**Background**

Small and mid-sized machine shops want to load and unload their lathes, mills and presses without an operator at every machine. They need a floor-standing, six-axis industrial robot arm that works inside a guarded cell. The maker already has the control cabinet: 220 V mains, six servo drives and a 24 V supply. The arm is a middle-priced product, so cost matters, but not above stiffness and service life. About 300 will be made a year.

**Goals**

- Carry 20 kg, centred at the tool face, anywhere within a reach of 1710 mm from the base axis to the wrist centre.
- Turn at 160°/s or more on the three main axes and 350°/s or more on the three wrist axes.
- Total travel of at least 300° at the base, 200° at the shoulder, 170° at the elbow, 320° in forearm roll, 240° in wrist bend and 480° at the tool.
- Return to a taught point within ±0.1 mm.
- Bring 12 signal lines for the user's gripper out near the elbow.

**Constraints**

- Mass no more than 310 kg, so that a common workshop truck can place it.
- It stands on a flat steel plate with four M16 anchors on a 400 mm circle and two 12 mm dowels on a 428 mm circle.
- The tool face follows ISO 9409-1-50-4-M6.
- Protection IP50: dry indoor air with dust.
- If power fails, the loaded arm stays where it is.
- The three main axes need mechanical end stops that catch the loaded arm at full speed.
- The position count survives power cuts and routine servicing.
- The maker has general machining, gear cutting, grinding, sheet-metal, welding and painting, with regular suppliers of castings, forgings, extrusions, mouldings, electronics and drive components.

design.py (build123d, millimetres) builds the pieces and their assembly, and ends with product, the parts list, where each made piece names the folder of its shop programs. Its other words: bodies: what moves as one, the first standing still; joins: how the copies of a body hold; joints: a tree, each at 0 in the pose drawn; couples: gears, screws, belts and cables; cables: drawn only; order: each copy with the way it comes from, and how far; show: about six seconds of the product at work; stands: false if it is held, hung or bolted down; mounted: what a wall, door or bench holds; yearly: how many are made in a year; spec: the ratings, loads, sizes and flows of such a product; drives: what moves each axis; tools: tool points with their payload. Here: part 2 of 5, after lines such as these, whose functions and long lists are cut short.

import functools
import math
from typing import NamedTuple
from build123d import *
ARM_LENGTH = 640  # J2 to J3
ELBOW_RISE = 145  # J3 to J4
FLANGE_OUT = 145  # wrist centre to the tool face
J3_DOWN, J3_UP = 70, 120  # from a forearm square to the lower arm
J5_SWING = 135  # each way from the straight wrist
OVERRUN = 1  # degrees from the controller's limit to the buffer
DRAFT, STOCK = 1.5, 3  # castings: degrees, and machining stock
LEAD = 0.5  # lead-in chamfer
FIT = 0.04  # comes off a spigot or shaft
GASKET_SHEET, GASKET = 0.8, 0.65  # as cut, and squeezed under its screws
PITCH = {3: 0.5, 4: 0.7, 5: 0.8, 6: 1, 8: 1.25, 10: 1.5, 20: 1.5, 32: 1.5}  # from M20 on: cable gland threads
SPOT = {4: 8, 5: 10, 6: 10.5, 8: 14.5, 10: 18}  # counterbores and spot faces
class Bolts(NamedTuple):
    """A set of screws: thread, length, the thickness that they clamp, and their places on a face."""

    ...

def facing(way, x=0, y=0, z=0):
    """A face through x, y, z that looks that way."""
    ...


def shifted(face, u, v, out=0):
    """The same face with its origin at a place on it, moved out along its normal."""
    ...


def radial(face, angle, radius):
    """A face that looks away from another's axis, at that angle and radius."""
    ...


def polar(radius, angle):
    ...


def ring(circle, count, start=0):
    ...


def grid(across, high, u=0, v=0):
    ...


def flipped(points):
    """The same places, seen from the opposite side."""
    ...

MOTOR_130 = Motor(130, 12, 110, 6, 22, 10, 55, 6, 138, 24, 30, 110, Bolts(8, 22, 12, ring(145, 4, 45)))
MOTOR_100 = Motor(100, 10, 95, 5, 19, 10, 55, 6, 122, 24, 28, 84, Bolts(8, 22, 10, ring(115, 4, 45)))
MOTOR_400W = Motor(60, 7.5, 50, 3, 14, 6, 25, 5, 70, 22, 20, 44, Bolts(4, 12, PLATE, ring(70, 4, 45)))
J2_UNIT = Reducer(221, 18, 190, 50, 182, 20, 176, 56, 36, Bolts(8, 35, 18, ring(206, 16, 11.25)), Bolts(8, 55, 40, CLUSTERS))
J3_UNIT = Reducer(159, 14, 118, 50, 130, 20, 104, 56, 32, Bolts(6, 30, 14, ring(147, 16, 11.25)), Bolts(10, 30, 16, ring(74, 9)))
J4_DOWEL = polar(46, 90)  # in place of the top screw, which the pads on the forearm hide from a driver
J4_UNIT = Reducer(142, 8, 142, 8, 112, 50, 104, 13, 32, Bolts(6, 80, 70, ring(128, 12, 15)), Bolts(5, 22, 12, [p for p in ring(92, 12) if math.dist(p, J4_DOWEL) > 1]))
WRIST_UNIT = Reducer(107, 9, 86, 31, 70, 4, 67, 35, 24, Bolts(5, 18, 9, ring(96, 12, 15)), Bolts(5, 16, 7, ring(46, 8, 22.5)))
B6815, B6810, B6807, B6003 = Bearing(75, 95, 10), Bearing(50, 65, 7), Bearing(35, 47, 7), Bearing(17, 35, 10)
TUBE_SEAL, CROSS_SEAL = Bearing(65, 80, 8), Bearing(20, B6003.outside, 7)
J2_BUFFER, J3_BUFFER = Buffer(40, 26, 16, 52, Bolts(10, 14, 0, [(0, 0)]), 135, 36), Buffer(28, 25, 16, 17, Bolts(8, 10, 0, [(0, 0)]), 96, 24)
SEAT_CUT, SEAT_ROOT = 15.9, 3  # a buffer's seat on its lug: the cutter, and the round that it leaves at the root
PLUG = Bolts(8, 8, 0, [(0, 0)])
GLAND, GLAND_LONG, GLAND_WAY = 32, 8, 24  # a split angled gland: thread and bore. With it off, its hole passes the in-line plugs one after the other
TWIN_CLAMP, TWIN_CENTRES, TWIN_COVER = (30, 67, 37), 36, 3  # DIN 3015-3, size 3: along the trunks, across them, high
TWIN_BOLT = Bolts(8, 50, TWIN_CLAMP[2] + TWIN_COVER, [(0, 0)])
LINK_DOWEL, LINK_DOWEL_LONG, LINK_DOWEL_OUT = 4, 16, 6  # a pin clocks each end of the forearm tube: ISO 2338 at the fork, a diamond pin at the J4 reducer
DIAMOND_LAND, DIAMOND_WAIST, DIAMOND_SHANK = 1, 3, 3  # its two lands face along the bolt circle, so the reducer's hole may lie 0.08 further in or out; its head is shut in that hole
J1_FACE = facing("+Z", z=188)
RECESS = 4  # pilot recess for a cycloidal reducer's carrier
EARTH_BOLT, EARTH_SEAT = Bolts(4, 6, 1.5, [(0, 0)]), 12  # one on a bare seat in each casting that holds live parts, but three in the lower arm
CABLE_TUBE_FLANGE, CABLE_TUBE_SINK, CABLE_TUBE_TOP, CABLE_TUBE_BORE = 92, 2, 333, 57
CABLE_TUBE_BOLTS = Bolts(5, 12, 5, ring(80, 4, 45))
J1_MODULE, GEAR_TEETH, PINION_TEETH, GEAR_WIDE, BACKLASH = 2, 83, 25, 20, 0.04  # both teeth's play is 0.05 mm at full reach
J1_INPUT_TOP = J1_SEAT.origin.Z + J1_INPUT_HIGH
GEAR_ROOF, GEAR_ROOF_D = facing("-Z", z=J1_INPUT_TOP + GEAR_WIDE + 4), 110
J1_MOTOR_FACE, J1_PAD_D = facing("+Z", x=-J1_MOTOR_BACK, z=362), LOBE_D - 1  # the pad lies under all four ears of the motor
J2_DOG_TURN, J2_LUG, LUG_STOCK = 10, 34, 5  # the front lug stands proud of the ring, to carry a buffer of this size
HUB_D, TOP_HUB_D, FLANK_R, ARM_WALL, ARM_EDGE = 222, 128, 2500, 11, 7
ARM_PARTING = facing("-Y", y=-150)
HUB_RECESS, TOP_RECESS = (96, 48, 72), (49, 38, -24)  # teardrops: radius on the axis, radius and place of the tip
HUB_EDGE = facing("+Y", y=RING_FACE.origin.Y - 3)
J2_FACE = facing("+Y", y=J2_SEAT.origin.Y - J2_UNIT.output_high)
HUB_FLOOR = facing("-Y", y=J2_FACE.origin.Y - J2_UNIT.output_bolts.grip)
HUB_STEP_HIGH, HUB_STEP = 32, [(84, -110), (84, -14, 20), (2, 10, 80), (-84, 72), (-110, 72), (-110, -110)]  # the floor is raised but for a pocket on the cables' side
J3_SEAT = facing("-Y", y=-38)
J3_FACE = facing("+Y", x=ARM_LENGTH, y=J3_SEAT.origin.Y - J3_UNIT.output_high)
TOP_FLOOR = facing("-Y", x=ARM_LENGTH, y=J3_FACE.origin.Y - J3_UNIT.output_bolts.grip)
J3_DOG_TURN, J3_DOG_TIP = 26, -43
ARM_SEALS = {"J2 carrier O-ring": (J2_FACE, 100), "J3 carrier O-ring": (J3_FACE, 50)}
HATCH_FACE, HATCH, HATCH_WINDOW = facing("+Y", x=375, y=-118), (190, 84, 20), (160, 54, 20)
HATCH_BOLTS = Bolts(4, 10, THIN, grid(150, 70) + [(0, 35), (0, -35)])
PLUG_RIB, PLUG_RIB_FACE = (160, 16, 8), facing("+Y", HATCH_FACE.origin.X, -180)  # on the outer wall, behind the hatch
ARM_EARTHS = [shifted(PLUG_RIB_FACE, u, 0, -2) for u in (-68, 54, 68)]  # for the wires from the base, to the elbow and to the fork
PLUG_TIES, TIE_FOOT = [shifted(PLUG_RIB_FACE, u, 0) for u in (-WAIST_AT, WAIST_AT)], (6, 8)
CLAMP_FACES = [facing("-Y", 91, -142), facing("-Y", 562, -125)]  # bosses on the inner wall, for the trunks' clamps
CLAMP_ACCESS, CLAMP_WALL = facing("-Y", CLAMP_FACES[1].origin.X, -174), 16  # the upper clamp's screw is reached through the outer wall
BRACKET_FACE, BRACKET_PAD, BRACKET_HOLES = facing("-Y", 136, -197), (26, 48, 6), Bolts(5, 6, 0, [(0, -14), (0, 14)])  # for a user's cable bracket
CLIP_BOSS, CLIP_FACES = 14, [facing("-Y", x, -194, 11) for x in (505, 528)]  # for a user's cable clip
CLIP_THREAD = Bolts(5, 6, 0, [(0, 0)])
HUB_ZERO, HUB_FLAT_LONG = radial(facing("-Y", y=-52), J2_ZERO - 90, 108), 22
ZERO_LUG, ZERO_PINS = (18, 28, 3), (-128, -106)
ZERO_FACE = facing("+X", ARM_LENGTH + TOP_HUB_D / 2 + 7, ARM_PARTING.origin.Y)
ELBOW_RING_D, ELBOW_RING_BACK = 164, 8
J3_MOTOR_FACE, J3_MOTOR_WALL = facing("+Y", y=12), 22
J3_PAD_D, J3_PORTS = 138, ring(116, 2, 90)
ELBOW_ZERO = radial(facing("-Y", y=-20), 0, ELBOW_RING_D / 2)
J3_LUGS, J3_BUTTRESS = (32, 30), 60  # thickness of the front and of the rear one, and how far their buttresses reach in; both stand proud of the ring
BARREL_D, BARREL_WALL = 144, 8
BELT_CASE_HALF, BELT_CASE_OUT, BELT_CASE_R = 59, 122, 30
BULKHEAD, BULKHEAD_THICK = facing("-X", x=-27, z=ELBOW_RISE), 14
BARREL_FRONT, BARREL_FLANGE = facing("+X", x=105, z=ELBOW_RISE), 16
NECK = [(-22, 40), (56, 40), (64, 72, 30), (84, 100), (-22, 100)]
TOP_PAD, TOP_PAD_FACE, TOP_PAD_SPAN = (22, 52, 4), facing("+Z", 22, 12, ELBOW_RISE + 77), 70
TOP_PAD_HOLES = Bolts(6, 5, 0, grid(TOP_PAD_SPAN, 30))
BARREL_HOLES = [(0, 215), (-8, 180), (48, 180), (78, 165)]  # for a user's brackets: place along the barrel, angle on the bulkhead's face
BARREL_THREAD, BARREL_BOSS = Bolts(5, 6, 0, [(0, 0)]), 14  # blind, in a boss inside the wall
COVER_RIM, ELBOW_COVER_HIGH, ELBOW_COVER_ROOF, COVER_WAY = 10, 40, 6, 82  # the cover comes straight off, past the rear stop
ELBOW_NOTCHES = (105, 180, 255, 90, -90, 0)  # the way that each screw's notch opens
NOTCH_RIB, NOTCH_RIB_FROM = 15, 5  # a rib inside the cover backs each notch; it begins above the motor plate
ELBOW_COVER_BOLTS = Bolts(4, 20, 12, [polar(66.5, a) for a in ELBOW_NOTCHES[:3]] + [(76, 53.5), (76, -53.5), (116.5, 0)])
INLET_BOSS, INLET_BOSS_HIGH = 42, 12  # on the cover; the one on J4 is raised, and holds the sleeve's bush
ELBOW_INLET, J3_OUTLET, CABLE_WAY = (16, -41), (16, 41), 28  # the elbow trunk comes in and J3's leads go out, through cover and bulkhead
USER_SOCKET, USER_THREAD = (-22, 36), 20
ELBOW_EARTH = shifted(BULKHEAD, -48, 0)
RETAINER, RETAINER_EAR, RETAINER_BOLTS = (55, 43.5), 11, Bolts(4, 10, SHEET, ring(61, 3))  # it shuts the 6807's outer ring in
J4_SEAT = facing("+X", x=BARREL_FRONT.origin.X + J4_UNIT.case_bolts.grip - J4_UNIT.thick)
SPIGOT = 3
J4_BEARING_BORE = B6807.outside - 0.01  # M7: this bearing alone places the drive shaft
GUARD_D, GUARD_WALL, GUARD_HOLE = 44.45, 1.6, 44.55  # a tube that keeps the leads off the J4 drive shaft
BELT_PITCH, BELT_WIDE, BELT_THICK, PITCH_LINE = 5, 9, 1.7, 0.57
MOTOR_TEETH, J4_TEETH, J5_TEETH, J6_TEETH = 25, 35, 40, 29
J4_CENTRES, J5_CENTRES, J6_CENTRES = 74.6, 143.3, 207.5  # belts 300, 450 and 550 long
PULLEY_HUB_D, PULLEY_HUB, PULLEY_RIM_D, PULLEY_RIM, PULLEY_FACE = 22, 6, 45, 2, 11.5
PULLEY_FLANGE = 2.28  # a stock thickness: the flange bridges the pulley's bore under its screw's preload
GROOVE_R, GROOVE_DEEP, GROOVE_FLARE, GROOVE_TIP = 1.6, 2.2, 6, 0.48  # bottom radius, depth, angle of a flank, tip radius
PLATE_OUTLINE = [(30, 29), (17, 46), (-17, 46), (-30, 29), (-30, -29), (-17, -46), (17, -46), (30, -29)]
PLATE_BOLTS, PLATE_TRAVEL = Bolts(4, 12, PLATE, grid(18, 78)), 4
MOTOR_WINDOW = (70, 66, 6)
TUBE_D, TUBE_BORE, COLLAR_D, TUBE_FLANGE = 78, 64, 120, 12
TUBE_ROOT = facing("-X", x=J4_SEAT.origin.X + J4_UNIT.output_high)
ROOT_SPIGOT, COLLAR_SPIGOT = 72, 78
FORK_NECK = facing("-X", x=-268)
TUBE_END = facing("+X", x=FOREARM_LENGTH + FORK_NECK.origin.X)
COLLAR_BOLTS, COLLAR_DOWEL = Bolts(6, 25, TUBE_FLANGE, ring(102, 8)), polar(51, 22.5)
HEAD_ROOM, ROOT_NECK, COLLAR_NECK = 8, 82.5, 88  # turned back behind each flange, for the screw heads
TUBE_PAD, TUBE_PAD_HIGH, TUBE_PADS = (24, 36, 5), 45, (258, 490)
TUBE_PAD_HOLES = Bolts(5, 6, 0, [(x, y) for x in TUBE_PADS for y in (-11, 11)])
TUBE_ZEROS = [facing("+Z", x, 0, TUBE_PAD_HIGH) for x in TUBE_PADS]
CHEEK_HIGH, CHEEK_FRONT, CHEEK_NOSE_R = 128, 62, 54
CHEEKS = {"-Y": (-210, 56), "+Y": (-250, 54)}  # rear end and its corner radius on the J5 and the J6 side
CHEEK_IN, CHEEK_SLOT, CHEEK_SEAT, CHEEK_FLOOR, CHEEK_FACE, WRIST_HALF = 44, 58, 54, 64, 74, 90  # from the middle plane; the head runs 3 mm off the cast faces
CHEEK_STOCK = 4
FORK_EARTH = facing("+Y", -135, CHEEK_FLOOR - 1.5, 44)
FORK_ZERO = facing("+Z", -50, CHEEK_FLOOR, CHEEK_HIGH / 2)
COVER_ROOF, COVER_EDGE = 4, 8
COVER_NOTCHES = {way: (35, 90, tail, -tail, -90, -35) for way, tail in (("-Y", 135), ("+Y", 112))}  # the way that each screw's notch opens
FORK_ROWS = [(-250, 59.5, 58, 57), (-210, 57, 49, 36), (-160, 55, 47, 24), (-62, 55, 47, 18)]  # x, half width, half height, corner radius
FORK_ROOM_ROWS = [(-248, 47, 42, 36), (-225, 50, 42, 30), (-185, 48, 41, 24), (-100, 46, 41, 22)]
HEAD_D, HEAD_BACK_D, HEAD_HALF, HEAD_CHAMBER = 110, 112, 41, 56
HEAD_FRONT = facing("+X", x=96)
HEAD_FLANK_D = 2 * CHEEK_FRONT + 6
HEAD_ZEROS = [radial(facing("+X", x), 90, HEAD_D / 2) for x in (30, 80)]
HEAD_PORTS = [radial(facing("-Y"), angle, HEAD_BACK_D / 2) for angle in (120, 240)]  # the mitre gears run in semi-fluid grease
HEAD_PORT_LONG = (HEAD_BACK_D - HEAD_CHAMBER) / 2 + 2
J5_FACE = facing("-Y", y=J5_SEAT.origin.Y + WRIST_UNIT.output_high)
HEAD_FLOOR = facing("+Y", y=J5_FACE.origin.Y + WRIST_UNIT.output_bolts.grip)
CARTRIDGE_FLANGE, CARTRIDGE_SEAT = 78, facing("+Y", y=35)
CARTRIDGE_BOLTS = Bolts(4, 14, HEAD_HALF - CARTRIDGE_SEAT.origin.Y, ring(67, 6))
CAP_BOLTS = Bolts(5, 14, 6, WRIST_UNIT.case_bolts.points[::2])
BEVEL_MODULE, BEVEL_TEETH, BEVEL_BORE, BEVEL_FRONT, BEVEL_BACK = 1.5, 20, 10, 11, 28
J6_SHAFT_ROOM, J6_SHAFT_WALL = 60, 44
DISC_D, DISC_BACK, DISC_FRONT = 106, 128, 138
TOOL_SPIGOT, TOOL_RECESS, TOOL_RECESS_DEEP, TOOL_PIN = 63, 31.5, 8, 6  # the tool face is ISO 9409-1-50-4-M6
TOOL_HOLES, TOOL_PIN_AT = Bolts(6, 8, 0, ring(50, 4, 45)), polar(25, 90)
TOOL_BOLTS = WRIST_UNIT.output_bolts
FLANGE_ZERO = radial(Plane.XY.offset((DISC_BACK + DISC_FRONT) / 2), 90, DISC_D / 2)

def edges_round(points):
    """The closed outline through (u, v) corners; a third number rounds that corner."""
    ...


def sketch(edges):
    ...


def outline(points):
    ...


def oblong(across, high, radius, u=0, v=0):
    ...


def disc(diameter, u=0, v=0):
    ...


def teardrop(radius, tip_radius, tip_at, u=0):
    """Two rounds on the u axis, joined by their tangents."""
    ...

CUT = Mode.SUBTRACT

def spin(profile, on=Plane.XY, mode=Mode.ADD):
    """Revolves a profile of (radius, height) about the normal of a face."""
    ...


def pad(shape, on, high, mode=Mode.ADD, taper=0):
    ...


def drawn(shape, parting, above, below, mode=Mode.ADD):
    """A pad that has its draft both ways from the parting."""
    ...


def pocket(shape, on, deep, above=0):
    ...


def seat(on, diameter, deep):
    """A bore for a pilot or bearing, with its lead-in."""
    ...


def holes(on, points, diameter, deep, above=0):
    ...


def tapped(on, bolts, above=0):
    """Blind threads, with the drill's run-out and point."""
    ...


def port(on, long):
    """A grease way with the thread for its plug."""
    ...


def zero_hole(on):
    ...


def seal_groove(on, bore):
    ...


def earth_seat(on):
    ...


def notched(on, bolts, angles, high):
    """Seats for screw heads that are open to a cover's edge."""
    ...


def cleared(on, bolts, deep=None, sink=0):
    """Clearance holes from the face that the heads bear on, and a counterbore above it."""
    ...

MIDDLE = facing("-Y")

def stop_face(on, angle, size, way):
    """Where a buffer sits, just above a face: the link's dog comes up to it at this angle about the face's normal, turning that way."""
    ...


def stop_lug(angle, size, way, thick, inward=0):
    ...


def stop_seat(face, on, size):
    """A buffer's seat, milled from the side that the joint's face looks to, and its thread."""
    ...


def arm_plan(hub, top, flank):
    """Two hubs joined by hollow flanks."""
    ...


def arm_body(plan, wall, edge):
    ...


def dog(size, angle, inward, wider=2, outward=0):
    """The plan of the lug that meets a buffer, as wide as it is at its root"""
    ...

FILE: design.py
@functools.cache
def lower_arm_skin():
    parting = ARM_PARTING.origin.Y
    hub_edge, top_edge = HUB_EDGE.origin.Y + STOCK - parting, J3_FACE.origin.Y + RECESS + STOCK - parting
    with BuildPart() as skin:
        add(arm_body(lambda draft: arm_plan(HUB_D / 2 - draft, TOP_HUB_D / 2 - draft, FLANK_R + draft), 0, ARM_EDGE))
        spin([(0, 0), (HUB_D / 2 + 0.3, 0), (HUB_D / 2 - 1.8, hub_edge), (0, hub_edge)], facing("+Y", y=parting))
        spin([(0, 0), (TOP_HUB_D / 2 + 0.3, 0), (TOP_HUB_D / 2 - 0.8, top_edge), (0, top_edge)], facing("+Y", ARM_LENGTH, parting))
        pad(dog(J2_BUFFER, J2_DOG_TURN, 14), facing("+Y", y=-120), HUB_EDGE.origin.Y + 118, taper=1)
        pad(dog(J3_BUFFER, 180 - J3_DOG_TURN, -2), facing("+Y", ARM_LENGTH, -122), J3_DOG_TIP + 122, taper=1)
        pad(dog(J3_BUFFER, 180 - J3_DOG_TURN, 26, -2, -12), facing("+Y", ARM_LENGTH, -122), J3_DOG_TIP + 102, taper=1)  # its web
        for face in CLIP_FACES:
            pad(disc(CLIP_BOSS), face.offset(-6), 6, taper=DRAFT)
        pad(oblong(HATCH[0] + 4, HATCH[1] + 4, HATCH[2]), HATCH_FACE.offset(-10), 10 + STOCK, taper=DRAFT)
        pad(oblong(*BRACKET_PAD), BRACKET_FACE.offset(-8), 8 + STOCK, taper=DRAFT)
        pad(oblong(*ZERO_LUG, TOP_HUB_D / 2 + 1), facing("+Y", ARM_LENGTH, parting), top_edge - 8, taper=DRAFT)
    return skin.part


@functools.cache
def lower_arm_room():
    """The core: the hollow, both hub recesses and the hatch, each with its print."""
    parting = ARM_PARTING.origin.Y
    with BuildPart() as room:
        add(arm_body(lambda draft: arm_plan(91 - draft, 46 - draft, 4400 + draft), ARM_WALL, 6))
        for x, floor, recess, hub in ((0, HUB_FLOOR, HUB_RECESS, HUB_D), (ARM_LENGTH, TOP_FLOOR, TOP_RECESS, TOP_HUB_D)):
            pocket(disc(hub), floor.offset(2), ARM_WALL)  # the hollow stays above the floor, so that every carrier screw has a full seat
            drawn(teardrop(*recess, x), ARM_PARTING, 66, 16)
            deep = floor.origin.Y - 2 - parting
            spin([(0, 0), (recess[0] - 1, 0), (recess[0] - 3, deep, 4), (0, deep)], facing("+Y", x, parting))
        with BuildPart(mode=CUT) as step:
            pad(outline(HUB_STEP), HUB_FLOOR, HUB_STEP_HIGH)
            fillet(step.edges().group_by(Axis.Y)[0], 5)
        pad(oblong(*HATCH_WINDOW), HATCH_FACE.offset(-20), 50, taper=DRAFT)
        pad(oblong(*PLUG_RIB), PLUG_RIB_FACE, -12, CUT)
        for face in CLAMP_FACES:
            pad(oblong(TWIN_CLAMP[0] + 4, TWIN_CLAMP[1] + 4, 4), face, face.origin.Y - HUB_FLOOR.origin.Y, CUT)
    return room.part


def hub_recess():
    deep, r = HUB_EDGE.origin.Y - J2_FACE.origin.Y - RECESS - STOCK, J2_UNIT.nose / 2 + 2 - STOCK
    with BuildPart() as recess:
        spin([(0, STOCK), (r, STOCK), (r - 1, -deep, 3), (0, -deep)], HUB_EDGE)
    return recess.part


@functools.cache
def make_lower_arm():
    with BuildPart() as arm:
        add(lower_arm_skin())
        add([lower_arm_room(), hub_recess()], mode=CUT)
        pocket(disc(HUB_D + 60), HUB_EDGE, 0, STOCK)
        pocket(disc(J2_UNIT.nose + 4), J2_FACE.offset(RECESS), 0, 30)
        seat(J2_FACE.offset(RECESS), J2_UNIT.output, RECESS)
        cleared(HUB_FLOOR, J2_UNIT.output_bolts, sink=HUB_STEP_HIGH + 1)
        pocket(disc(TOP_HUB_D + 4), J3_FACE.offset(RECESS), 0, 30)
        seat(J3_FACE.offset(RECESS), J3_UNIT.output, RECESS)
        cleared(TOP_FLOOR, J3_UNIT.output_bolts, sink=8)
        pocket(oblong(HATCH[0] + 10, HATCH[1] + 10, 1), HATCH_FACE, 0, STOCK)
        holes(HATCH_FACE, HATCH_BOLTS.points, HATCH_BOLTS.size, 16)
        pocket(oblong(BRACKET_PAD[0] + 10, BRACKET_PAD[1] + 10, 1), BRACKET_FACE, 0, STOCK)
        tapped(BRACKET_FACE, BRACKET_HOLES)
        tapped(CLAMP_FACES[0], TWIN_BOLT)
        holes(CLAMP_FACES[1], TWIN_BOLT.points, TWIN_BOLT.size, CLAMP_WALL)
        holes(CLAMP_ACCESS, TWIN_BOLT.points, SPOT[TWIN_BOLT.size], 0, CLAMP_WALL)
        pocket(disc(HUB_D), ZERO_FACE, 0, 2 * STOCK)
        for y in ZERO_PINS:
            zero_hole(shifted(ZERO_FACE, y - ZERO_FACE.origin.Y, 0))
        pocket(outline(grid(HUB_FLAT_LONG + 2, 60, -1)), HUB_ZERO, 0, 5)
        zero_hole(HUB_ZERO)
        for face, bore in ARM_SEALS.values():
            seal_groove(face, bore)
        for face in CLIP_FACES:
            tapped(face, CLIP_THREAD)
        for face in ARM_EARTHS:
            earth_seat(face)
        for face in PLUG_TIES:
            holes(face, [(0, 0)], *TIE_FOOT)
    return arm.part


# ---------------------------------------------------------------- elbow
J3_STOPS = [(J3_DOWN + OVERRUN - 90 + J3_DOG_TURN, 1, J3_LUGS[0]), (270 - J3_UP - OVERRUN + J3_DOG_TURN, -1, J3_LUGS[1])]
J3_BUFFERS = [stop_face(J3_SEAT, angle, J3_BUFFER, way) for angle, way, _ in J3_STOPS]
J4_MOTOR_FACE = BULKHEAD.shift_origin(BULKHEAD.origin + (0, J4_CENTRES, 0))


def barrel_outline(inset=0):
    """The J4 barrel with the belt case on its far side."""
    r, half, out, corner = BARREL_D / 2 - inset, BELT_CASE_HALF - inset, BELT_CASE_OUT - inset, BELT_CASE_R - inset
    waist = math.sqrt(r * r - (half + 1) ** 2)
    case = edges_round([(waist, -half - 1), (out, 1 - half, corner), (out, half - 1, corner), (waist, half + 1)])[:-1]
    return sketch([*case, Edge.make_three_point_arc((waist, half + 1), (-r, 0), (waist, -half - 1))])


def barrel_hole(x, angle):
    y, z = polar(1, angle)
    return Plane((x, y * BARREL_D / 2, ELBOW_RISE - z * BARREL_D / 2), (1, 0, 0), (0, y, -z))


@functools.cache
def elbow_skin():
    front, pad_back, r = -J3_SEAT.origin.Y + STOCK, J3_MOTOR_FACE.origin.Y + STOCK, ELBOW_RING_D / 2
    with BuildPart() as skin:
        pad(barrel_outline(), BARREL_FRONT.offset(STOCK), BULKHEAD.origin.X - BARREL_FRONT.origin.X - 2 * STOCK)
        spin([(0, front), (r - 1, front), (r, 0), (r - 0.3, -ELBOW_RING_BACK, 3), (J3_PAD_D / 2 + 1, -ELBOW_RING_BACK), (J3_PAD_D / 2, -pad_back), (0, -pad_back)], MIDDLE)
        drawn(outline(NECK), MIDDLE, front - 6, ELBOW_RING_BACK - 2)
        for x in (-TOP_PAD_SPAN / 2, TOP_PAD_SPAN / 2):
            top, near, far = TOP_PAD_FACE.origin, TOP_PAD[1] / 2 - TOP_PAD_FACE.origin.Y, TOP_PAD[1] / 2 + TOP_PAD_FACE.origin.Y
            drawn(oblong(TOP_PAD[0], 26, 2, top.X + x, top.Z + 2 - 13), MIDDLE, near, far)
        for angle, way, thick in J3_STOPS:
            pad(stop_lug(angle, J3_BUFFER, way, thick), MIDDLE, front + J3_BUFFER.diameter + 2 + SEAT_ROOT, taper=1)
            drawn(stop_lug(angle, J3_BUFFER, way, thick + 1, J3_BUTTRESS), MIDDLE, front - 5, ELBOW_RING_BACK - 1)  # its buttress
    return skin.part


@functools.cache
def elbow_room():
    """The core of the barrel."""
    with BuildPart() as room:
        pad(barrel_outline(BARREL_WALL), BARREL_FRONT.offset(-BARREL_FLANGE), BULKHEAD.origin.X + BULKHEAD_THICK + BARREL_FLANGE - BARREL_FRONT.origin.X)
        pad(disc(J4_UNIT.pilot - 2 * STOCK), BARREL_FRONT.offset(STOCK), -30)
        pad(oblong(*MOTOR_WINDOW), J4_MOTOR_FACE.offset(STOCK), -30)
        pad(disc(B6807.outside - 10), BULKHEAD.offset(STOCK), -30)
        for place in BARREL_HOLES:
            pocket(disc(BARREL_BOSS), barrel_hole(*place), BARREL_BOSS)
    return room.part


def elbow_recess():
    r, deep = J3_UNIT.pilot / 2 - STOCK, J3_MOTOR_FACE.origin.Y - J3_MOTOR_WALL - J3_SEAT.origin.Y
    with BuildPart() as recess:
        spin([(0, STOCK), (r, STOCK), (r - 1, -deep, 4), (0, -deep)], J3_SEAT)
    return recess.part


@functools.cache
def make_elbow_housing():
    with BuildPart() as elbow:
        add(elbow_skin())
        add([elbow_room(), elbow_recess()], mode=CUT)
        pocket(disc(ELBOW_RING_D), J3_SEAT, 0, 50)
        seat(J3_SEAT, J3_UNIT.pilot, J3_UNIT.pilot_deep + 2)
        tapped(J3_SEAT, J3_UNIT.case_bolts)
        pocket(disc(J3_PAD_D + 6), J3_MOTOR_FACE, 0, STOCK)
        seat(J3_MOTOR_FACE, MOTOR_100.pilot, J3_MOTOR_WALL + 1)
        tapped(J3_MOTOR_FACE, MOTOR_100.bolts)
        holes(J3_MOTOR_FACE, J3_PORTS, PLUG.size, J3_MOTOR_WALL + 4)
        pocket(barrel_outline(-2), BARREL_FRONT, 0, STOCK)
        seat(BARREL_FRONT, J4_UNIT.pilot, BARREL_FLANGE)
        tapped(BARREL_FRONT, J4_UNIT.case_bolts)
        pocket(barrel_outline(-2), BULKHEAD, 0, COVER_WAY)
        seat(BULKHEAD, J4_BEARING_BORE, B6807.width)
        pocket(disc(GUARD_HOLE), BULKHEAD, BULKHEAD_THICK)
        holes(J4_MOTOR_FACE, PLATE_BOLTS.points, PLATE_BOLTS.size, BULKHEAD_THICK)
        tapped(BULKHEAD, ELBOW_COVER_BOLTS)
        tapped(ELBOW_EARTH, EARTH_BOLT)
        tapped(BULKHEAD, RETAINER_BOLTS)
        holes(BULKHEAD, [ELBOW_INLET, J3_OUTLET], CABLE_WAY, BULKHEAD_THICK)
        pocket(oblong(TOP_PAD_SPAN + TOP_PAD[0] + 4, TOP_PAD[1] + 4, 1), TOP_PAD_FACE, 0, STOCK)
        tapped(TOP_PAD_FACE, TOP_PAD_HOLES)
        for place in BARREL_HOLES:
            tapped(barrel_hole(*place), BARREL_THREAD)
        for face in J3_BUFFERS:
            stop_seat(face, J3_SEAT, J3_BUFFER)
        zero_hole(ELBOW_ZERO)
    return elbow.part


COVER_JOINT, COVER_PARTING = facing("-Z"), Plane.XY.offset(-2)  # each cover has its origin on the joint face, z outward
ELBOW_COVER_TOP = Plane.XY.offset(ELBOW_COVER_HIGH - GASKET)
INLET_BOSS_TOP = ELBOW_COVER_TOP.offset(INLET_BOSS_HIGH)
BUSH_SEAT, BUSH_SEAT_DEEP, BUSH_LIP = GLAND - PITCH[GLAND], 16.5, 27.5  # the bush lies between a lip and the gland's end


def barrel_cap(levels):
    with BuildPart() as cap:
        loft([Plane.XY.offset(z) * barrel_outline(inset) for z, inset in levels], ruled=True)
    return cap.part


def elbow_cover_skin():
    high = ELBOW_COVER_TOP.origin.Z
    with BuildPart() as skin:
        add(barrel_cap([(COVER_PARTING.origin.Z, 0), (15, 0.5), (high - 8, 5), (high + 2, 12)]))
        for at in (ELBOW_INLET, J3_OUTLET):
            pad(disc(INLET_BOSS, *at), ELBOW_COVER_TOP.offset(-12), 14, taper=DRAFT)
        pad(disc(INLET_BOSS), ELBOW_COVER_TOP, INLET_BOSS_HIGH + 2, taper=DRAFT)
    return skin.part


def elbow_cover_room():
    roof, r = ELBOW_COVER_TOP.origin.Z - ELBOW_COVER_ROOF, NOTCH_RIB / 2
    with BuildPart() as room:
        add(barrel_cap([(COVER_PARTING.origin.Z, COVER_RIM), (15, COVER_RIM + 0.6), (roof, 14)]))
        for at in ELBOW_COVER_BOLTS.points:
            spin([(0, NOTCH_RIB_FROM), (r - 3, NOTCH_RIB_FROM), (r, ELBOW_COVER_BOLTS.grip - 2), (r + 0.6, roof), (0, roof)], facing("+Z", *at), CUT)
    return room.part


@functools.cache
def make_elbow_cover():
    with BuildPart() as cover:
        add(elbow_cover_skin())
        add(elbow_cover_room(), mode=CUT)
        pocket(disc(300), COVER_JOINT, 0, 2)
        pocket(disc(300) - disc(INLET_BOSS + 1), ELBOW_COVER_TOP, 0, 2)
        pocket(disc(INLET_BOSS), INLET_BOSS_TOP, 0, 2)
        notched(Plane.XY.offset(ELBOW_COVER_BOLTS.grip - GASKET), ELBOW_COVER_BOLTS, ELBOW_NOTCHES, ELBOW_COVER_HIGH)
        holes(ELBOW_COVER_TOP, [ELBOW_INLET, J3_OUTLET], GLAND, ELBOW_COVER_ROOF + 4)
        holes(ELBOW_COVER_TOP, [ELBOW_INLET, J3_OUTLET], BUSH_SEAT, ELBOW_COVER_ROOF + 8)
        holes(ELBOW_COVER_TOP, [USER_SOCKET], USER_THREAD, ELBOW_COVER_ROOF + 4)
        for diameter, deep in ((GLAND, GLAND_LONG + 2.5), (BUSH_SEAT, BUSH_SEAT_DEEP), (BUSH_LIP, INLET_BOSS_HIGH + ELBOW_COVER_ROOF)):
            pocket(disc(diameter), INLET_BOSS_TOP, deep)
    return cover.part


# ---------------------------------------------------------------- forearm tube
ALONG = facing("+X")
TUBE_FLANGES = [
    (TUBE_ROOT, ROOT_SPIGOT, J4_UNIT.output_bolts._replace(points=flipped(J4_UNIT.output_bolts.points)), *flipped([J4_DOWEL]), DIAMOND_SHANK, ROOT_NECK),
    (TUBE_END, COLLAR_SPIGOT, COLLAR_BOLTS, COLLAR_DOWEL, LINK_DOWEL, COLLAR_NECK),
]


@functools.cache
def forearm_skin():
    x0, x1, r = TUBE_ROOT.origin.X, TUBE_END.origin.X, TUBE_D / 2
    root, collar, back = J4_UNIT.output / 2 + 1, COLLAR_D / 2, TUBE_FLANGE + 2
    with BuildPart() as skin:
        spin([(0, x0 - 2 * STOCK), (root, x0 - 2 * STOCK), (root, x0 + back - 1), (r + 2, x0 + back + 2, 4), (r + 2, x0 + 34, 60), (r, x0 + 60, 60), (r, x1 - back - 2, 5), (collar, x1 - back + 1), (collar, x1 + 2 * STOCK), (0, x1 + 2 * STOCK)], ALONG)
        for x in TUBE_PADS:
            pad(oblong(*TUBE_PAD, x), facing("+Z", z=28), TUBE_PAD_HIGH + 2 - 28, taper=DRAFT)
    return skin.part


@functools.cache
def forearm_room():
    with BuildPart() as room:
        pad(disc(TUBE_BORE), TUBE_ROOT.offset(2 * STOCK), TUBE_ROOT.origin.X - TUBE_END.origin.X - 4 * STOCK)
    return room.part


@functools.cache
def make_forearm_tube():
    with BuildPart() as tube:
        add(forearm_skin())
        add(forearm_room(), mode=CUT)
        for end, spigot, bolts, pin, pin_d, neck in TUBE_FLANGES:
            r = (spigot - FIT) / 2
            spin([(0, SPIGOT), (r - LEAD, SPIGOT), (r, SPIGOT - LEAD), (r, 0), (70, 0), (70, 10), (0, 10)], end, CUT)
            pocket(disc(140) - disc(neck), end.offset(-TUBE_FLANGE), HEAD_ROOM)
            cleared(end, bolts)
            holes(end, [pin], pin_d, TUBE_FLANGE)
        for x in TUBE_PADS:
            pocket(oblong(TUBE_PAD[0] + 4, TUBE_PAD[1] + 4, 1, x), facing("+Z", z=TUBE_PAD_HIGH), 0, 2)
        tapped(facing("+Z", z=TUBE_PAD_HIGH), TUBE_PAD_HOLES)
        for face in TUBE_ZEROS:
            zero_hole(face)
    return tube.part


# ---------------------------------------------------------------- wrist fork, covers and head
def cheek_outline(way, inset=0):
    rear, corner = CHEEKS[way]
    half, front = CHEEK_HIGH / 2 - inset, CHEEK_FRONT - inset
    return outline([(front, half, CHEEK_NOSE_R - inset), (rear + inset, half, corner - inset), (rear + inset, -half, corner - inset), (front, -half, CHEEK_NOSE_R - inset)])


def cover_bolts(way):
    rear, corner = CHEEKS[way]
    half, inset = CHEEK_HIGH / 2, COVER_RIM / 2
    nose, tail = polar(CHEEK_NOSE_R - inset, COVER_NOTCHES[way][0]), polar(corner - inset, COVER_NOTCHES[way][2])
    upper = [(CHEEK_FRONT - CHEEK_NOSE_R + nose[0], half - CHEEK_NOSE_R + nose[1]), (-72, half - inset), (rear + corner + tail[0], half - corner + tail[1])]
    return Bolts(4, 16, 8, upper + flipped(upper[::-1]))


def cheek(way, out):
    return facing(way).offset(out)


def motor_seat(way):
    return Pos(-J5_CENTRES if way == "-Y" else -J6_CENTRES, 0)


def wrist_motor_face(way):
    return facing(way, motor_seat(way).position.X).offset(CHEEK_SEAT)


def plate_recess(way):
    return motor_seat(way) * outline([(u + math.copysign(PLATE_TRAVEL / 2 + 0.5, u), v + math.copysign(1, v), 4.5) for u, v in PLATE_OUTLINE])


def fork_loft(rows):
    loft([ALONG.offset(x) * oblong(2 * wide, 2 * high, corner) for x, wide, high, corner in rows])


def head_sweep(grow):
    """The room that the head's barrel needs between the cheeks."""
    r, far = CHEEK_SLOT + grow, 260
    with BuildPart() as sweep:
        pad(outline([(0, 0), polar(far, J5_SWING), (far, far), (far, -far), polar(far, -J5_SWING)]), cheek("-Y", r + 10), -2 * r - 20)
        for side in (1, -1):
            drawn(outline(grid(3 * far, 40, 0, side * (r + 20))), Plane.XY, far, far, CUT)
        for way in (1, -1):
            x, z = polar(1, way * J5_SWING)
            pad(disc(2 * r - 0.4), Plane((0, 0, 0), (0, 1, 0), (x, 0, z)), far)
    return sweep.part


@functools.cache
def fork_slot():
    with BuildPart() as slot:
        add(head_sweep(0))
        for way in CHEEKS:
            pad(disc(2 * CHEEK_FRONT - 2), cheek(way, CHEEK_IN - 2), 40, CUT)
    return slot.part


@functools.cache
def fork_skin():
    with BuildPart() as skin:
        fork_loft(FORK_ROWS)
        spin([(0, STOCK), (COLLAR_D / 2, STOCK), (COLLAR_D / 2, -20), (COLLAR_D / 2 - 8, -28), (0, -28)], FORK_NECK)
        for way in CHEEKS:
            with BuildPart():
                thick, middle = CHEEK_FACE + CHEEK_STOCK - CHEEK_IN, cheek(way, (CHEEK_FACE + CHEEK_STOCK + CHEEK_IN) / 2).origin.Y
                pad(cheek_outline(way), cheek(way, CHEEK_IN - 1), thick + 2)
                drawn(outline(grid(600, thick, 0, middle)), Plane.XY, CHEEK_HIGH, CHEEK_HIGH, Mode.INTERSECT)
    return skin.part


@functools.cache
def fork_room():
    """The core: the motor room, the belt rooms in both cheeks, and the neck."""
    with BuildPart() as room:
        fork_loft(FORK_ROOM_ROWS)
        add(head_sweep(4.5), mode=CUT)
        spin([(0, STOCK + 1), (COLLAR_SPIGOT / 2 - STOCK, STOCK + 1), (COLLAR_SPIGOT / 2 - STOCK, -8), (41, -22), (0, -22)], FORK_NECK)
        for way in CHEEKS:
            pad(cheek_outline(way, COVER_RIM), cheek(way, CHEEK_FLOOR), CHEEK_FACE + CHEEK_STOCK + 1 - CHEEK_FLOOR)
            pad(disc(WRIST_UNIT.nose - 2 * STOCK), cheek(way, CHEEK_FLOOR), CHEEK_IN - 1 - CHEEK_FLOOR)
        pad(motor_seat("-Y") * oblong(*MOTOR_WINDOW), cheek("-Y", CHEEK_FLOOR), -40)
        pad(motor_seat("+Y") * oblong(MOTOR_WINDOW[0] + J6_CENTRES - J5_CENTRES - 2, *MOTOR_WINDOW[1:], (J6_CENTRES - J5_CENTRES) / 2 - 1), cheek("+Y", CHEEK_FLOOR), -40)
    return room.part


@functools.cache
def make_wrist_fork():
    with BuildPart() as fork:
        add(fork_skin())
        add([fork_slot(), fork_room()], mode=CUT)
        pocket(disc(COLLAR_D + 4), FORK_NECK, 0, STOCK + 1)
        seat(FORK_NECK, COLLAR_SPIGOT, SPIGOT + 1)
        tapped(FORK_NECK, COLLAR_BOLTS)
        holes(FORK_NECK, flipped([COLLAR_DOWEL]), LINK_DOWEL, LINK_DOWEL_OUT + 2)
        zero_hole(FORK_ZERO)
        for way, bolts in (("-Y", WRIST_UNIT.case_bolts), ("+Y", CAP_BOLTS)):
            face, floor = cheek(way, CHEEK_FACE), cheek(way, CHEEK_SEAT)
            pocket(cheek_outline(way, -2), face, 0, CHEEK_STOCK)
            pocket(disc(WRIST_UNIT.flange + 2), face, CHEEK_FACE - CHEEK_SEAT)
            seat(floor, WRIST_UNIT.nose, CHEEK_SEAT - CHEEK_IN)
            holes(floor, bolts.points, bolts.size, CHEEK_SEAT - CHEEK_IN)
            pocket(plate_recess(way), face, CHEEK_FACE - CHEEK_SEAT)
            tapped(wrist_motor_face(way), PLATE_BOLTS)
            tapped(face, cover_bolts(way))
        earth_seat(FORK_EARTH)
    return fork.part


def cheek_cap(way, inset, roof, edge):
    with BuildPart() as cap:
        pad(cheek_outline(way, inset), COVER_PARTING, WRIST_HALF - CHEEK_FACE - GASKET - roof - COVER_PARTING.origin.Z, taper=3)
        fillet(cap.edges().group_by(Axis.Z)[-1], edge)
    return cap.part


def cover_skin(way):
    return cheek_cap(way, 0, 0, COVER_EDGE)


def cover_room(way):
    return cheek_cap(way, COVER_RIM, COVER_ROOF, 3)


def wrist_cover(way):
    bolts = cover_bolts(way)
    with BuildPart() as cover:
        add(cover_skin(way))
        add(cover_room(way), mode=CUT)
        pocket(disc(600), COVER_JOINT, 0, 2)
        notched(Plane.XY.offset(bolts.grip - GASKET), bolts, COVER_NOTCHES[way], 10)
    return cover.part


def make_j5_cover():
    return wrist_cover("-Y")


def make_j6_cover():
    return wrist_cover("+Y")


@functools.cache
def head_skin():
    half, front, r = HEAD_HALF + 2, HEAD_FRONT.origin.X + 2, HEAD_BACK_D / 2
    with BuildPart() as skin:
        spin([(0, 0), (HEAD_D / 2, 0), (HEAD_D / 2, front), (0, front)], ALONG)
        for way in CHEEKS:
            spin([(0, 0), (CHEEK_FRONT, 0), (CHEEK_FRONT + 0.5, 15), (0, 15)], cheek(way, half), CUT)
        spin([(0, -half), (r - 1.2, -half), (r, 0), (r - 1.2, half), (0, half)], MIDDLE)
    return skin.part


@functools.cache
def head_room():
    """The cores of the bevel chamber and of the J6 shaft's room."""
    with BuildPart() as room:
        pad(disc(HEAD_CHAMBER - 2 * STOCK), HEAD_FLOOR.offset(STOCK), HEAD_HALF + 2 - STOCK - HEAD_FLOOR.origin.Y)
        spin([(0, J6_SHAFT_WALL), (J6_SHAFT_ROOM / 2, J6_SHAFT_WALL, 8), (J6_SHAFT_ROOM / 2, HEAD_FRONT.origin.X + 3), (0, HEAD_FRONT.origin.X + 3)], ALONG)
        pad(disc(B6003.outside - 2 * STOCK), ALONG.offset(10), J6_SHAFT_WALL)
    return room.part

@functools.cache
def make_wrist_head():
    with BuildPart() as head:
        add(head_skin())
        add(head_room(), mode=CUT)
        for way in CHEEKS:
            pocket(disc(HEAD_FLANK_D), cheek(way, HEAD_HALF), 0, 20)
        pocket(disc(WRIST_UNIT.nose + 4), J5_FACE.offset(SPIGOT), 0, 20)
        seat(J5_FACE.offset(SPIGOT), WRIST_UNIT.output, SPIGOT)
        seat(cheek("+Y", HEAD_HALF), CARTRIDGE_FLANGE, CARTRIDGE_BOLTS.grip)
        seat(CARTRIDGE_SEAT, HEAD_CHAMBER, CARTRIDGE_SEAT.origin.Y - HEAD_FLOOR.origin.Y)
        cleared(HEAD_FLOOR, WRIST_UNIT.output_bolts)
        tapped(CARTRIDGE_SEAT, CARTRIDGE_BOLTS)
        pocket(disc(HEAD_D + 4), HEAD_FRONT, 0, STOCK)
        seat(HEAD_FRONT, WRIST_UNIT.pilot, WRIST_UNIT.pilot_deep + 1)
        seat(ALONG.offset(J6_SHAFT_WALL), B6003.housing, J6_SHAFT_WALL - 20)
        tapped(HEAD_FRONT, WRIST_UNIT.case_bolts)
        for face in HEAD_PORTS:
            port(face, HEAD_PORT_LONG)
        for face in HEAD_ZEROS:
            zero_hole(face)
    return head.part


# ---------------------------------------------------------------- turned pieces
class Turned(NamedTuple):
    """Steps along z from the start: each is (diameter, where it ends). An inside step of 0 is solid. A cone on the end is (its tip's diameter, its length)."""

    start: float
    outside: list
    inside: list = []
    cone: tuple = ()

    @property
    def end(self):
        return self.outside[-1][1]


def rim(shape, way):
    """The (radius, z) corners of the outside (way 1) or the inside (-1), with a chamfer on each edge."""
    steps = shape.outside if way > 0 else shape.inside or [(0, shape.end)]
    points, before, z0 = [], None, shape.start
    for k, (d, z1) in enumerate(steps):
        r, after = d / 2, steps[k + 1][0] / 2 if k + 1 < len(steps) else None
        lead, tail = [0 if not r else LEAD if other is None else max(0, min(LEAD, way * (r - other) / 2)) for other in (before, after)]
        points += [(r - way * lead, z0), (r, z0 + lead)] if lead else [(r, z0)]
        points += [(r, z1 - tail), (r - way * tail, z1)] if tail else [(r, z1)]
        before, z0 = r, z1
    if shape.cone and way > 0:
        points[-2:] = [(before, shape.end - shape.cone[1]), (shape.cone[0] / 2, shape.end)]
    return points


def turn(shape):
    spin(rim(shape, 1) + rim(shape, -1)[::-1])


def pulley_d(teeth):
    return round(teeth * BELT_PITCH / math.pi - 2 * PITCH_LINE, 2)


TIGHT = 0.01  # k5 bearing seats
GEAR_BOLTS = Bolts(5, 25, 14.5, ring(98, 6))
# A short pilot centres the J4 drive shaft in the reducer, and four rubber bushes drive it, so that it may tilt to its own bearing
J4_SHAFT_BOLTS, J4_BUSH_D, J4_SHAFT_GAP = Bolts(4, 14, 6.5, ring(50, 4, 45)), 9, 0.5
J4_INPUT_D, J4_INPUT_BACK, J4_INPUT_PILOT, J4_SHAFT_BORE = 64, 57, 34, 28
J4_SHAFT_FACE = J4_SEAT.origin.X - J4_INPUT_BACK
J4_FLAT, J4_FLAT_LONG, J4_SET_AT = 16.7, 23, 9
WRIST_INPUT_SHOULDER, WRIST_INPUT_TIP = 5, 16
PULLEY_END = MOTOR_400W.shoulder + PULLEY_HUB + PULLEY_RIM + PULLEY_FACE
SHAFT_END = CHEEK_SEAT + MOTOR_400W.tip
BEVEL_SEAT = [(BEVEL_BORE - FIT / 2, BEVEL_BACK), (B6003.bore + TIGHT, BEVEL_BACK + B6003.width)]
BEVEL_KEY, PULLEY_KEY = (3, 12, 20), (5, 14, SHAFT_END - 9)  # DIN 6885: width, length, middle
SOCKET_KEY = (MOTOR_400W.key, 26, HEAD_FRONT.origin.X - WRIST_INPUT_SHOULDER + 1.5)  # a slot for the key in the reducer's shaft
KEY_DEPTHS = {3: (1.8, 1.4), 5: (3, 2.3), 6: (3.5, 2.8)}  # in the shaft, in the hub
BEVEL_SCREW, PULLEY_SCREW, PINION_SCREW = Bolts(4, 10, 1.5, [(0, 0)]), Bolts(5, 10, PULLEY_FLANGE + 0.5, [(0, 0)]), Bolts(8, 40, 24, [(0, 0)])
CIRCLIP_AT, CIRCLIP_GROOVE, CIRCLIP_WIDE = CHEEK_SEAT + MOTOR_400W.shoulder, 37, 1.6  # DIN 472, 35
SOCKET_END = HEAD_FRONT.origin.X - WRIST_INPUT_SHOULDER
SOCKET_SET_AT = SOCKET_END - 6
SUPPORT_AT = CHEEK_SEAT - B6810.width
# The cable sleeve turns with the forearm: it is bonded against a shoulder in a hub on the J4 output, and its tail runs in a bush in the elbow's cover
BUSH_FROM, BUSH_LONG = BULKHEAD.origin.X - ELBOW_COVER_HIGH - INLET_BOSS_HIGH + GLAND_LONG + 0.3, 8
SLEEVE_HUB_AT, SLEEVE_HUB_BOLTS = TUBE_ROOT.origin.X - SPIGOT - 1, Bolts(4, 10, 4, ring(44, 4, 45))
SLEEVE_D, SLEEVE_WALL, SLEEVE_FROM, SLEEVE_TO = 25.4, 0.5, BUSH_FROM + 1, SLEEVE_HUB_AT + 14  # its bore passes an in-line plug beside the other leads
J4_WEB, SEAM, J4_ZERO_AT = (-13, -8), 1.5, 50  # the gear housing's web holds the guard's front end; a groove marks the housing's seam
GUARD_FROM, GUARD_TO = BULKHEAD.origin.X + B6807.width + 1, BARREL_FRONT.origin.X + J4_WEB[1]
CARTRIDGE_CORD, CARTRIDGE_GROOVE, CARTRIDGE_GROOVE_AT, CARTRIDGE_GROOVE_WIDE = 2, HEAD_CHAMBER - 3.2, 29, 2.7
CROSS_SEAL_AT = BEVEL_BACK + B6003.width + 2.5

GEAR_HUB = GEAR_ROOF.origin.Z - J1_INPUT_TOP
CENTRE_GEAR = Turned(-SPIGOT, [(B6815.bore - FIT, 0), (J1_MODULE * (GEAR_TEETH + 2), GEAR_WIDE), (80, GEAR_HUB), (B6815.bore + TIGHT, GEAR_HUB + B6815.width)], [(TUBE_SEAL.bore + 1.5, GEAR_HUB + B6815.width)])
PINION_END = J1_MOTOR_FACE.origin.Z - J1_INPUT_TOP + 1
PINION_WASHER = (8.4, 28, 5)  # bore, outside, thickness: it bridges the pinion's bore under the screw's full preload
PINION = Turned(MOTOR_130.shoulder, [(38, PINION_END - GEAR_WIDE - 2), (J1_MODULE * (PINION_TEETH + 2), PINION_END)], [(MOTOR_130.shaft, PINION_END)])
# The centre gear's bore guides the cable tube to 0.75 mm before its 18 degree cone, 4 mm smaller at the tip, spreads the seal's lip
CABLE_TUBE = Turned(J1_FACE.origin.Z - CABLE_TUBE_SINK, [(CABLE_TUBE_FLANGE - FIT, J1_FACE.origin.Z - CABLE_TUBE_SINK + CABLE_TUBE_BOLTS.grip), (TUBE_SEAL.bore, CABLE_TUBE_TOP)], [(CABLE_TUBE_BORE, CABLE_TUBE_TOP)], (TUBE_SEAL.bore - 4, 6))
J4_HOUSING_LONG = J4_SEAT.origin.X - BARREL_FRONT.origin.X
J4_HOUSING = Turned(J4_WEB[0], [(J4_UNIT.pilot - 3 * FIT, 0), (BARREL_D - 2 * SEAM, SEAM), (BARREL_D, J4_HOUSING_LONG)], [(GUARD_D + 0.5, J4_WEB[1]), (100, 10), (J4_UNIT.pilot, J4_HOUSING_LONG)])
HOUSING_ZERO = radial(Plane.XY.offset(J4_ZERO_AT), 90, BARREL_D / 2)
SLEEVE_HUB = Turned(SLEEVE_HUB_AT - 12, [(J4_UNIT.bore - FIT, SLEEVE_HUB_AT), (56, SLEEVE_HUB_AT + SLEEVE_HUB_BOLTS.grip), (32, SLEEVE_TO + 2)], [(SLEEVE_D + 0.2, SLEEVE_TO), (GLAND_WAY, SLEEVE_TO + 2)])
SLEEVE_BUSH = Turned(BUSH_FROM, [(BUSH_SEAT - 0.1, BUSH_FROM + BUSH_LONG)], [(SLEEVE_D + 0.3, BUSH_FROM + BUSH_LONG)])
J4_SHAFT = Turned(BULKHEAD.origin.X - 26, [(B6807.bore + TIGHT, BULKHEAD.origin.X + B6807.width), (38, J4_SHAFT_FACE - J4_SHAFT_BOLTS.grip), (J4_INPUT_D, J4_SHAFT_FACE - J4_SHAFT_GAP), (J4_INPUT_PILOT - FIT, J4_SHAFT_FACE + 2)], [(J4_SHAFT_BORE, J4_SHAFT_FACE + 2)])
J6_SHAFT = Turned(BEVEL_FRONT + 0.5, [*BEVEL_SEAT, (22, 72), (25, SOCKET_END)], [(0, SOCKET_END - 12), (MOTOR_400W.shaft, SOCKET_END)])
CROSS_SHAFT = Turned(BEVEL_FRONT + 0.5, [*BEVEL_SEAT, (CROSS_SEAL.bore, CIRCLIP_AT - B6003.width), (B6003.bore + TIGHT, CIRCLIP_AT), (MOTOR_400W.shaft - FIT / 2, SHAFT_END)])
CARTRIDGE = Turned(BEVEL_BACK - 3, [(HEAD_CHAMBER - 3 * FIT, CARTRIDGE_SEAT.origin.Y), (CARTRIDGE_FLANGE - FIT, HEAD_HALF), (54, SUPPORT_AT), (B6810.bore + TIGHT, 64)], [(31, BEVEL_BACK), (B6003.housing, 64)])
BEARING_CAP = Turned(SUPPORT_AT, [(WRIST_UNIT.nose - FIT, CHEEK_SEAT), (WRIST_UNIT.flange, CHEEK_SEAT + CAP_BOLTS.grip)], [(B6810.housing, CHEEK_SEAT + 1), (61, CHEEK_SEAT + CAP_BOLTS.grip)])  # the bearing floats in it
J6_FACE = HEAD_FRONT.origin.X + WRIST_UNIT.output_high
TOOL_FLANGE = Turned(DISC_BACK, [(DISC_D, DISC_FRONT), (TOOL_SPIGOT - FIT / 2, FLANGE_OUT)], [(WRIST_UNIT.output, J6_FACE), (16, FLANGE_OUT - TOOL_RECESS_DEEP), (TOOL_RECESS, FLANGE_OUT)])
MOTOR_PULLEY = Turned(MOTOR_400W.shoulder, [(PULLEY_HUB_D, PULLEY_END - PULLEY_FACE - PULLEY_RIM), (PULLEY_RIM_D, PULLEY_END - PULLEY_FACE), (pulley_d(MOTOR_TEETH), PULLEY_END)], [(MOTOR_400W.shaft, PULLEY_END)])
J4_PULLEY = Turned(0, [(38.5, 4.5), (48, PULLEY_END - PULLEY_FACE), (pulley_d(J4_TEETH), PULLEY_END)], [(B6807.bore + FIT, PULLEY_END)])
J6_PULLEY = Turned(MOTOR_400W.shoulder, [(PULLEY_HUB_D, PULLEY_END - PULLEY_FACE), (pulley_d(J6_TEETH), PULLEY_END)], [(MOTOR_400W.shaft, PULLEY_END)])
J5_PULLEY = Turned(PULLEY_END - PULLEY_FACE, [(pulley_d(J5_TEETH), PULLEY_END)], [(MOTOR_400W.shaft, PULLEY_END)])


def spur_outline(teeth):
    """Involute teeth of 20 degrees, one of them on +x."""
    pitch = J1_MODULE * teeth / 2
    base, root, tip = pitch * math.cos(math.radians(20)), pitch - 1.25 * J1_MODULE, pitch + J1_MODULE
    involute = lambda r: math.degrees(math.sqrt(max((r / base) ** 2 - 1, 0)) - math.acos(min(base / r, 1)))
    half = lambda r: math.degrees((math.pi * J1_MODULE - 2 * BACKLASH) / (4 * pitch)) + involute(pitch) - involute(r)
    edges = []
    for k in range(teeth):
        mid, step = 360 * k / teeth, 360 / teeth
        up, down = [[polar(r, mid + way * half(r)) for r in (root, pitch, tip)] for way in (-1, 1)]
        edges += [Edge.make_three_point_arc(*up), Edge.make_line(up[2], down[2]), Edge.make_three_point_arc(*down[::-1]), Edge.make_line(down[0], polar(root, mid + step - half(root)))]
    return sketch(edges)


def hub_keyway(bore, key, z0, z1):
    top = bore / 2 + KEY_DEPTHS[key][1]
    pad(outline(grid(top, key, top / 2)), Plane.XY.offset(z0), z1 - z0, CUT)


def key_face(shaft, key):
    """The floor of a shaft's keyway, on +x."""
    return Plane((shaft / 2 - KEY_DEPTHS[key[0]][0], 0, key[2]), (0, 0, 1), (1, 0, 0))


def shaft_keyway(shaft, key):
    pad(oblong(key[1], key[0], key[0] / 2), key_face(shaft, key), 2 * key[0], CUT)


def groove_centres(teeth):
    """An HTD groove on +x: the centres of its bottom and of the round on its upper tip."""
    outside = pulley_d(teeth) / 2
    bottom, along, across = Vector(outside - GROOVE_DEEP + GROOVE_R, 0), Vector(*polar(1, GROOVE_FLARE)), Vector(*polar(1, 90 + GROOVE_FLARE))
    start = bottom + across * (GROOVE_R + GROOVE_TIP)
    flank = math.sqrt((outside - GROOVE_TIP + 0.02) ** 2 - start.dot(across) ** 2) - start.dot(along)
    return bottom, start + along * flank


def belt_grooves(teeth, deep):
    bottom, tip = groove_centres(teeth)
    foot, (top, middle, crest) = bottom + polar(GROOVE_R, 90 + GROOVE_FLARE), [tip + polar(GROOVE_TIP, GROOVE_FLARE - angle) for angle in (90, 45, 0)]
    upper = [Edge.make_line(foot, top), Edge.make_three_point_arc(top, middle, crest), Edge.make_line(crest, crest + (1, 0))]
    ends = [Edge.make_three_point_arc(foot, bottom - (GROOVE_R, 0), (foot.X, -foot.Y)), Edge.make_line(crest + (1, 0), (crest.X + 1, -crest.Y))]
    groove = sketch(upper + ends + [edge.mirror(Plane.XZ) for edge in upper])
    with BuildSketch(Plane.XY.offset(PULLEY_END)) as grooves:
        with PolarLocations(0, teeth):
            add(groove)
    extrude(grooves.sketch, -deep, mode=CUT)


@functools.cache
def make_centre_gear():
    with BuildPart() as gear:
        turn(CENTRE_GEAR)
        pad(disc(200) - spur_outline(GEAR_TEETH), Plane.XY, GEAR_WIDE, CUT)
        cleared(Plane.XY.offset(GEAR_BOLTS.grip), GEAR_BOLTS, sink=6)
    return gear.part


@functools.cache
def make_j1_pinion():
    with BuildPart() as pinion:
        turn(PINION)
        pad(disc(60) - spur_outline(PINION_TEETH), Plane.XY.offset(PINION_END), -GEAR_WIDE - 2, CUT)
        hub_keyway(MOTOR_130.shaft, MOTOR_130.key, PINION.start, PINION_END)
    return pinion.part


@functools.cache
def make_cable_tube():
    with BuildPart() as tube:
        turn(CABLE_TUBE)
        cleared(Plane.XY.offset(CABLE_TUBE.start + CABLE_TUBE_BOLTS.grip), CABLE_TUBE_BOLTS)
    return tube.part


@functools.cache
def make_j4_gear_housing():
    with BuildPart() as housing:
        turn(J4_HOUSING)
        cleared(Plane.XY.offset(J4_HOUSING.end), J4_UNIT.case_bolts, J4_HOUSING_LONG)
        zero_hole(HOUSING_ZERO)
    return housing.part


@functools.cache
def make_j4_drive_shaft():
    with BuildPart() as shaft:
        turn(J4_SHAFT)
        holes(Plane.XY.offset(J4_SHAFT_FACE), J4_SHAFT_BOLTS.points, J4_BUSH_D, J4_SHAFT_BOLTS.grip)
        for way in (1, -1):
            pad(outline(grid(20, 4, 0, way * (J4_FLAT + 2))), Plane.XY.offset(J4_SHAFT.start), J4_FLAT_LONG, CUT)
    return shaft.part


@functools.cache
def make_j6_drive_shaft():
    with BuildPart() as shaft:
        turn(J6_SHAFT)
        tapped(facing("-Z", z=J6_SHAFT.start), BEVEL_SCREW)
        shaft_keyway(BEVEL_BORE, BEVEL_KEY)
        shaft_keyway(MOTOR_400W.shaft, SOCKET_KEY)
        holes(facing("-X", -13, 0, SOCKET_SET_AT), [(0, 0)], 4, 8)
    return shaft.part


@functools.cache
def make_cross_shaft():
    with BuildPart() as shaft:
        turn(CROSS_SHAFT)
        tapped(facing("-Z", z=CROSS_SHAFT.start), BEVEL_SCREW)
        tapped(facing("+Z", z=CROSS_SHAFT.end), PULLEY_SCREW)
        shaft_keyway(BEVEL_BORE, BEVEL_KEY)
        shaft_keyway(MOTOR_400W.shaft, PULLEY_KEY)
    return shaft.part


@functools.cache
def make_bevel_cartridge():
    with BuildPart() as cartridge:
        turn(CARTRIDGE)
        pad(disc(CIRCLIP_GROOVE), Plane.XY.offset(CIRCLIP_AT), CIRCLIP_WIDE, CUT)
        pad(disc(HEAD_CHAMBER) - disc(CARTRIDGE_GROOVE), Plane.XY.offset(CARTRIDGE_GROOVE_AT), CARTRIDGE_GROOVE_WIDE, CUT)
        cleared(Plane.XY.offset(HEAD_HALF), CARTRIDGE_BOLTS)
    return cartridge.part


@functools.cache
def make_bearing_cap():
    with BuildPart() as cap:
        turn(BEARING_CAP)
        cleared(Plane.XY.offset(BEARING_CAP.end), CAP_BOLTS)
    return cap.part


@functools.cache
def make_tool_flange():
    face = Plane.XY.offset(FLANGE_OUT)
    with BuildPart() as flange:
        turn(TOOL_FLANGE)
        cleared(Plane.XY.offset(J6_FACE + TOOL_BOLTS.grip), TOOL_BOLTS, sink=8)
        tapped(face, TOOL_HOLES)
        holes(face, [TOOL_PIN_AT], TOOL_PIN, FLANGE_OUT - J6_FACE)
        zero_hole(FLANGE_ZERO)
    return flange.part


@functools.cache
def make_motor_pulley():
    with BuildPart() as pulley:
        turn(MOTOR_PULLEY)
        belt_grooves(MOTOR_TEETH, PULLEY_FACE)
        hub_keyway(MOTOR_400W.shaft, MOTOR_400W.key, MOTOR_PULLEY.start, PULLEY_END)
    return pulley.part


@functools.cache
def make_j4_pulley():
    with BuildPart() as pulley:
        turn(J4_PULLEY)
        belt_grooves(J4_TEETH, PULLEY_FACE + LEAD)
        holes(facing("+Y", 0, 25, J4_SET_AT), [(0, 0)], 4, 50)
    return pulley.part


@functools.cache
def make_j5_pulley():
    with BuildPart() as pulley:
        turn(J5_PULLEY)
        belt_grooves(J5_TEETH, PULLEY_FACE + LEAD)
        hub_keyway(MOTOR_400W.shaft, MOTOR_400W.key, J5_PULLEY.start, PULLEY_END)
    return pulley.part


@functools.cache
def make_j6_pulley():
    with BuildPart() as pulley:
        turn(J6_PULLEY)
        belt_grooves(J6_TEETH, PULLEY_FACE + LEAD)
        hub_keyway(MOTOR_400W.shaft, MOTOR_400W.key, J6_PULLEY.start, PULLEY_END)
    return pulley.part


@functools.cache
def make_cable_sleeve():
    with BuildPart() as sleeve:
        pad(disc(SLEEVE_D) - disc(SLEEVE_D - 2 * SLEEVE_WALL), Plane.XY.offset(SLEEVE_FROM), SLEEVE_TO - SLEEVE_FROM)
    return sleeve.part
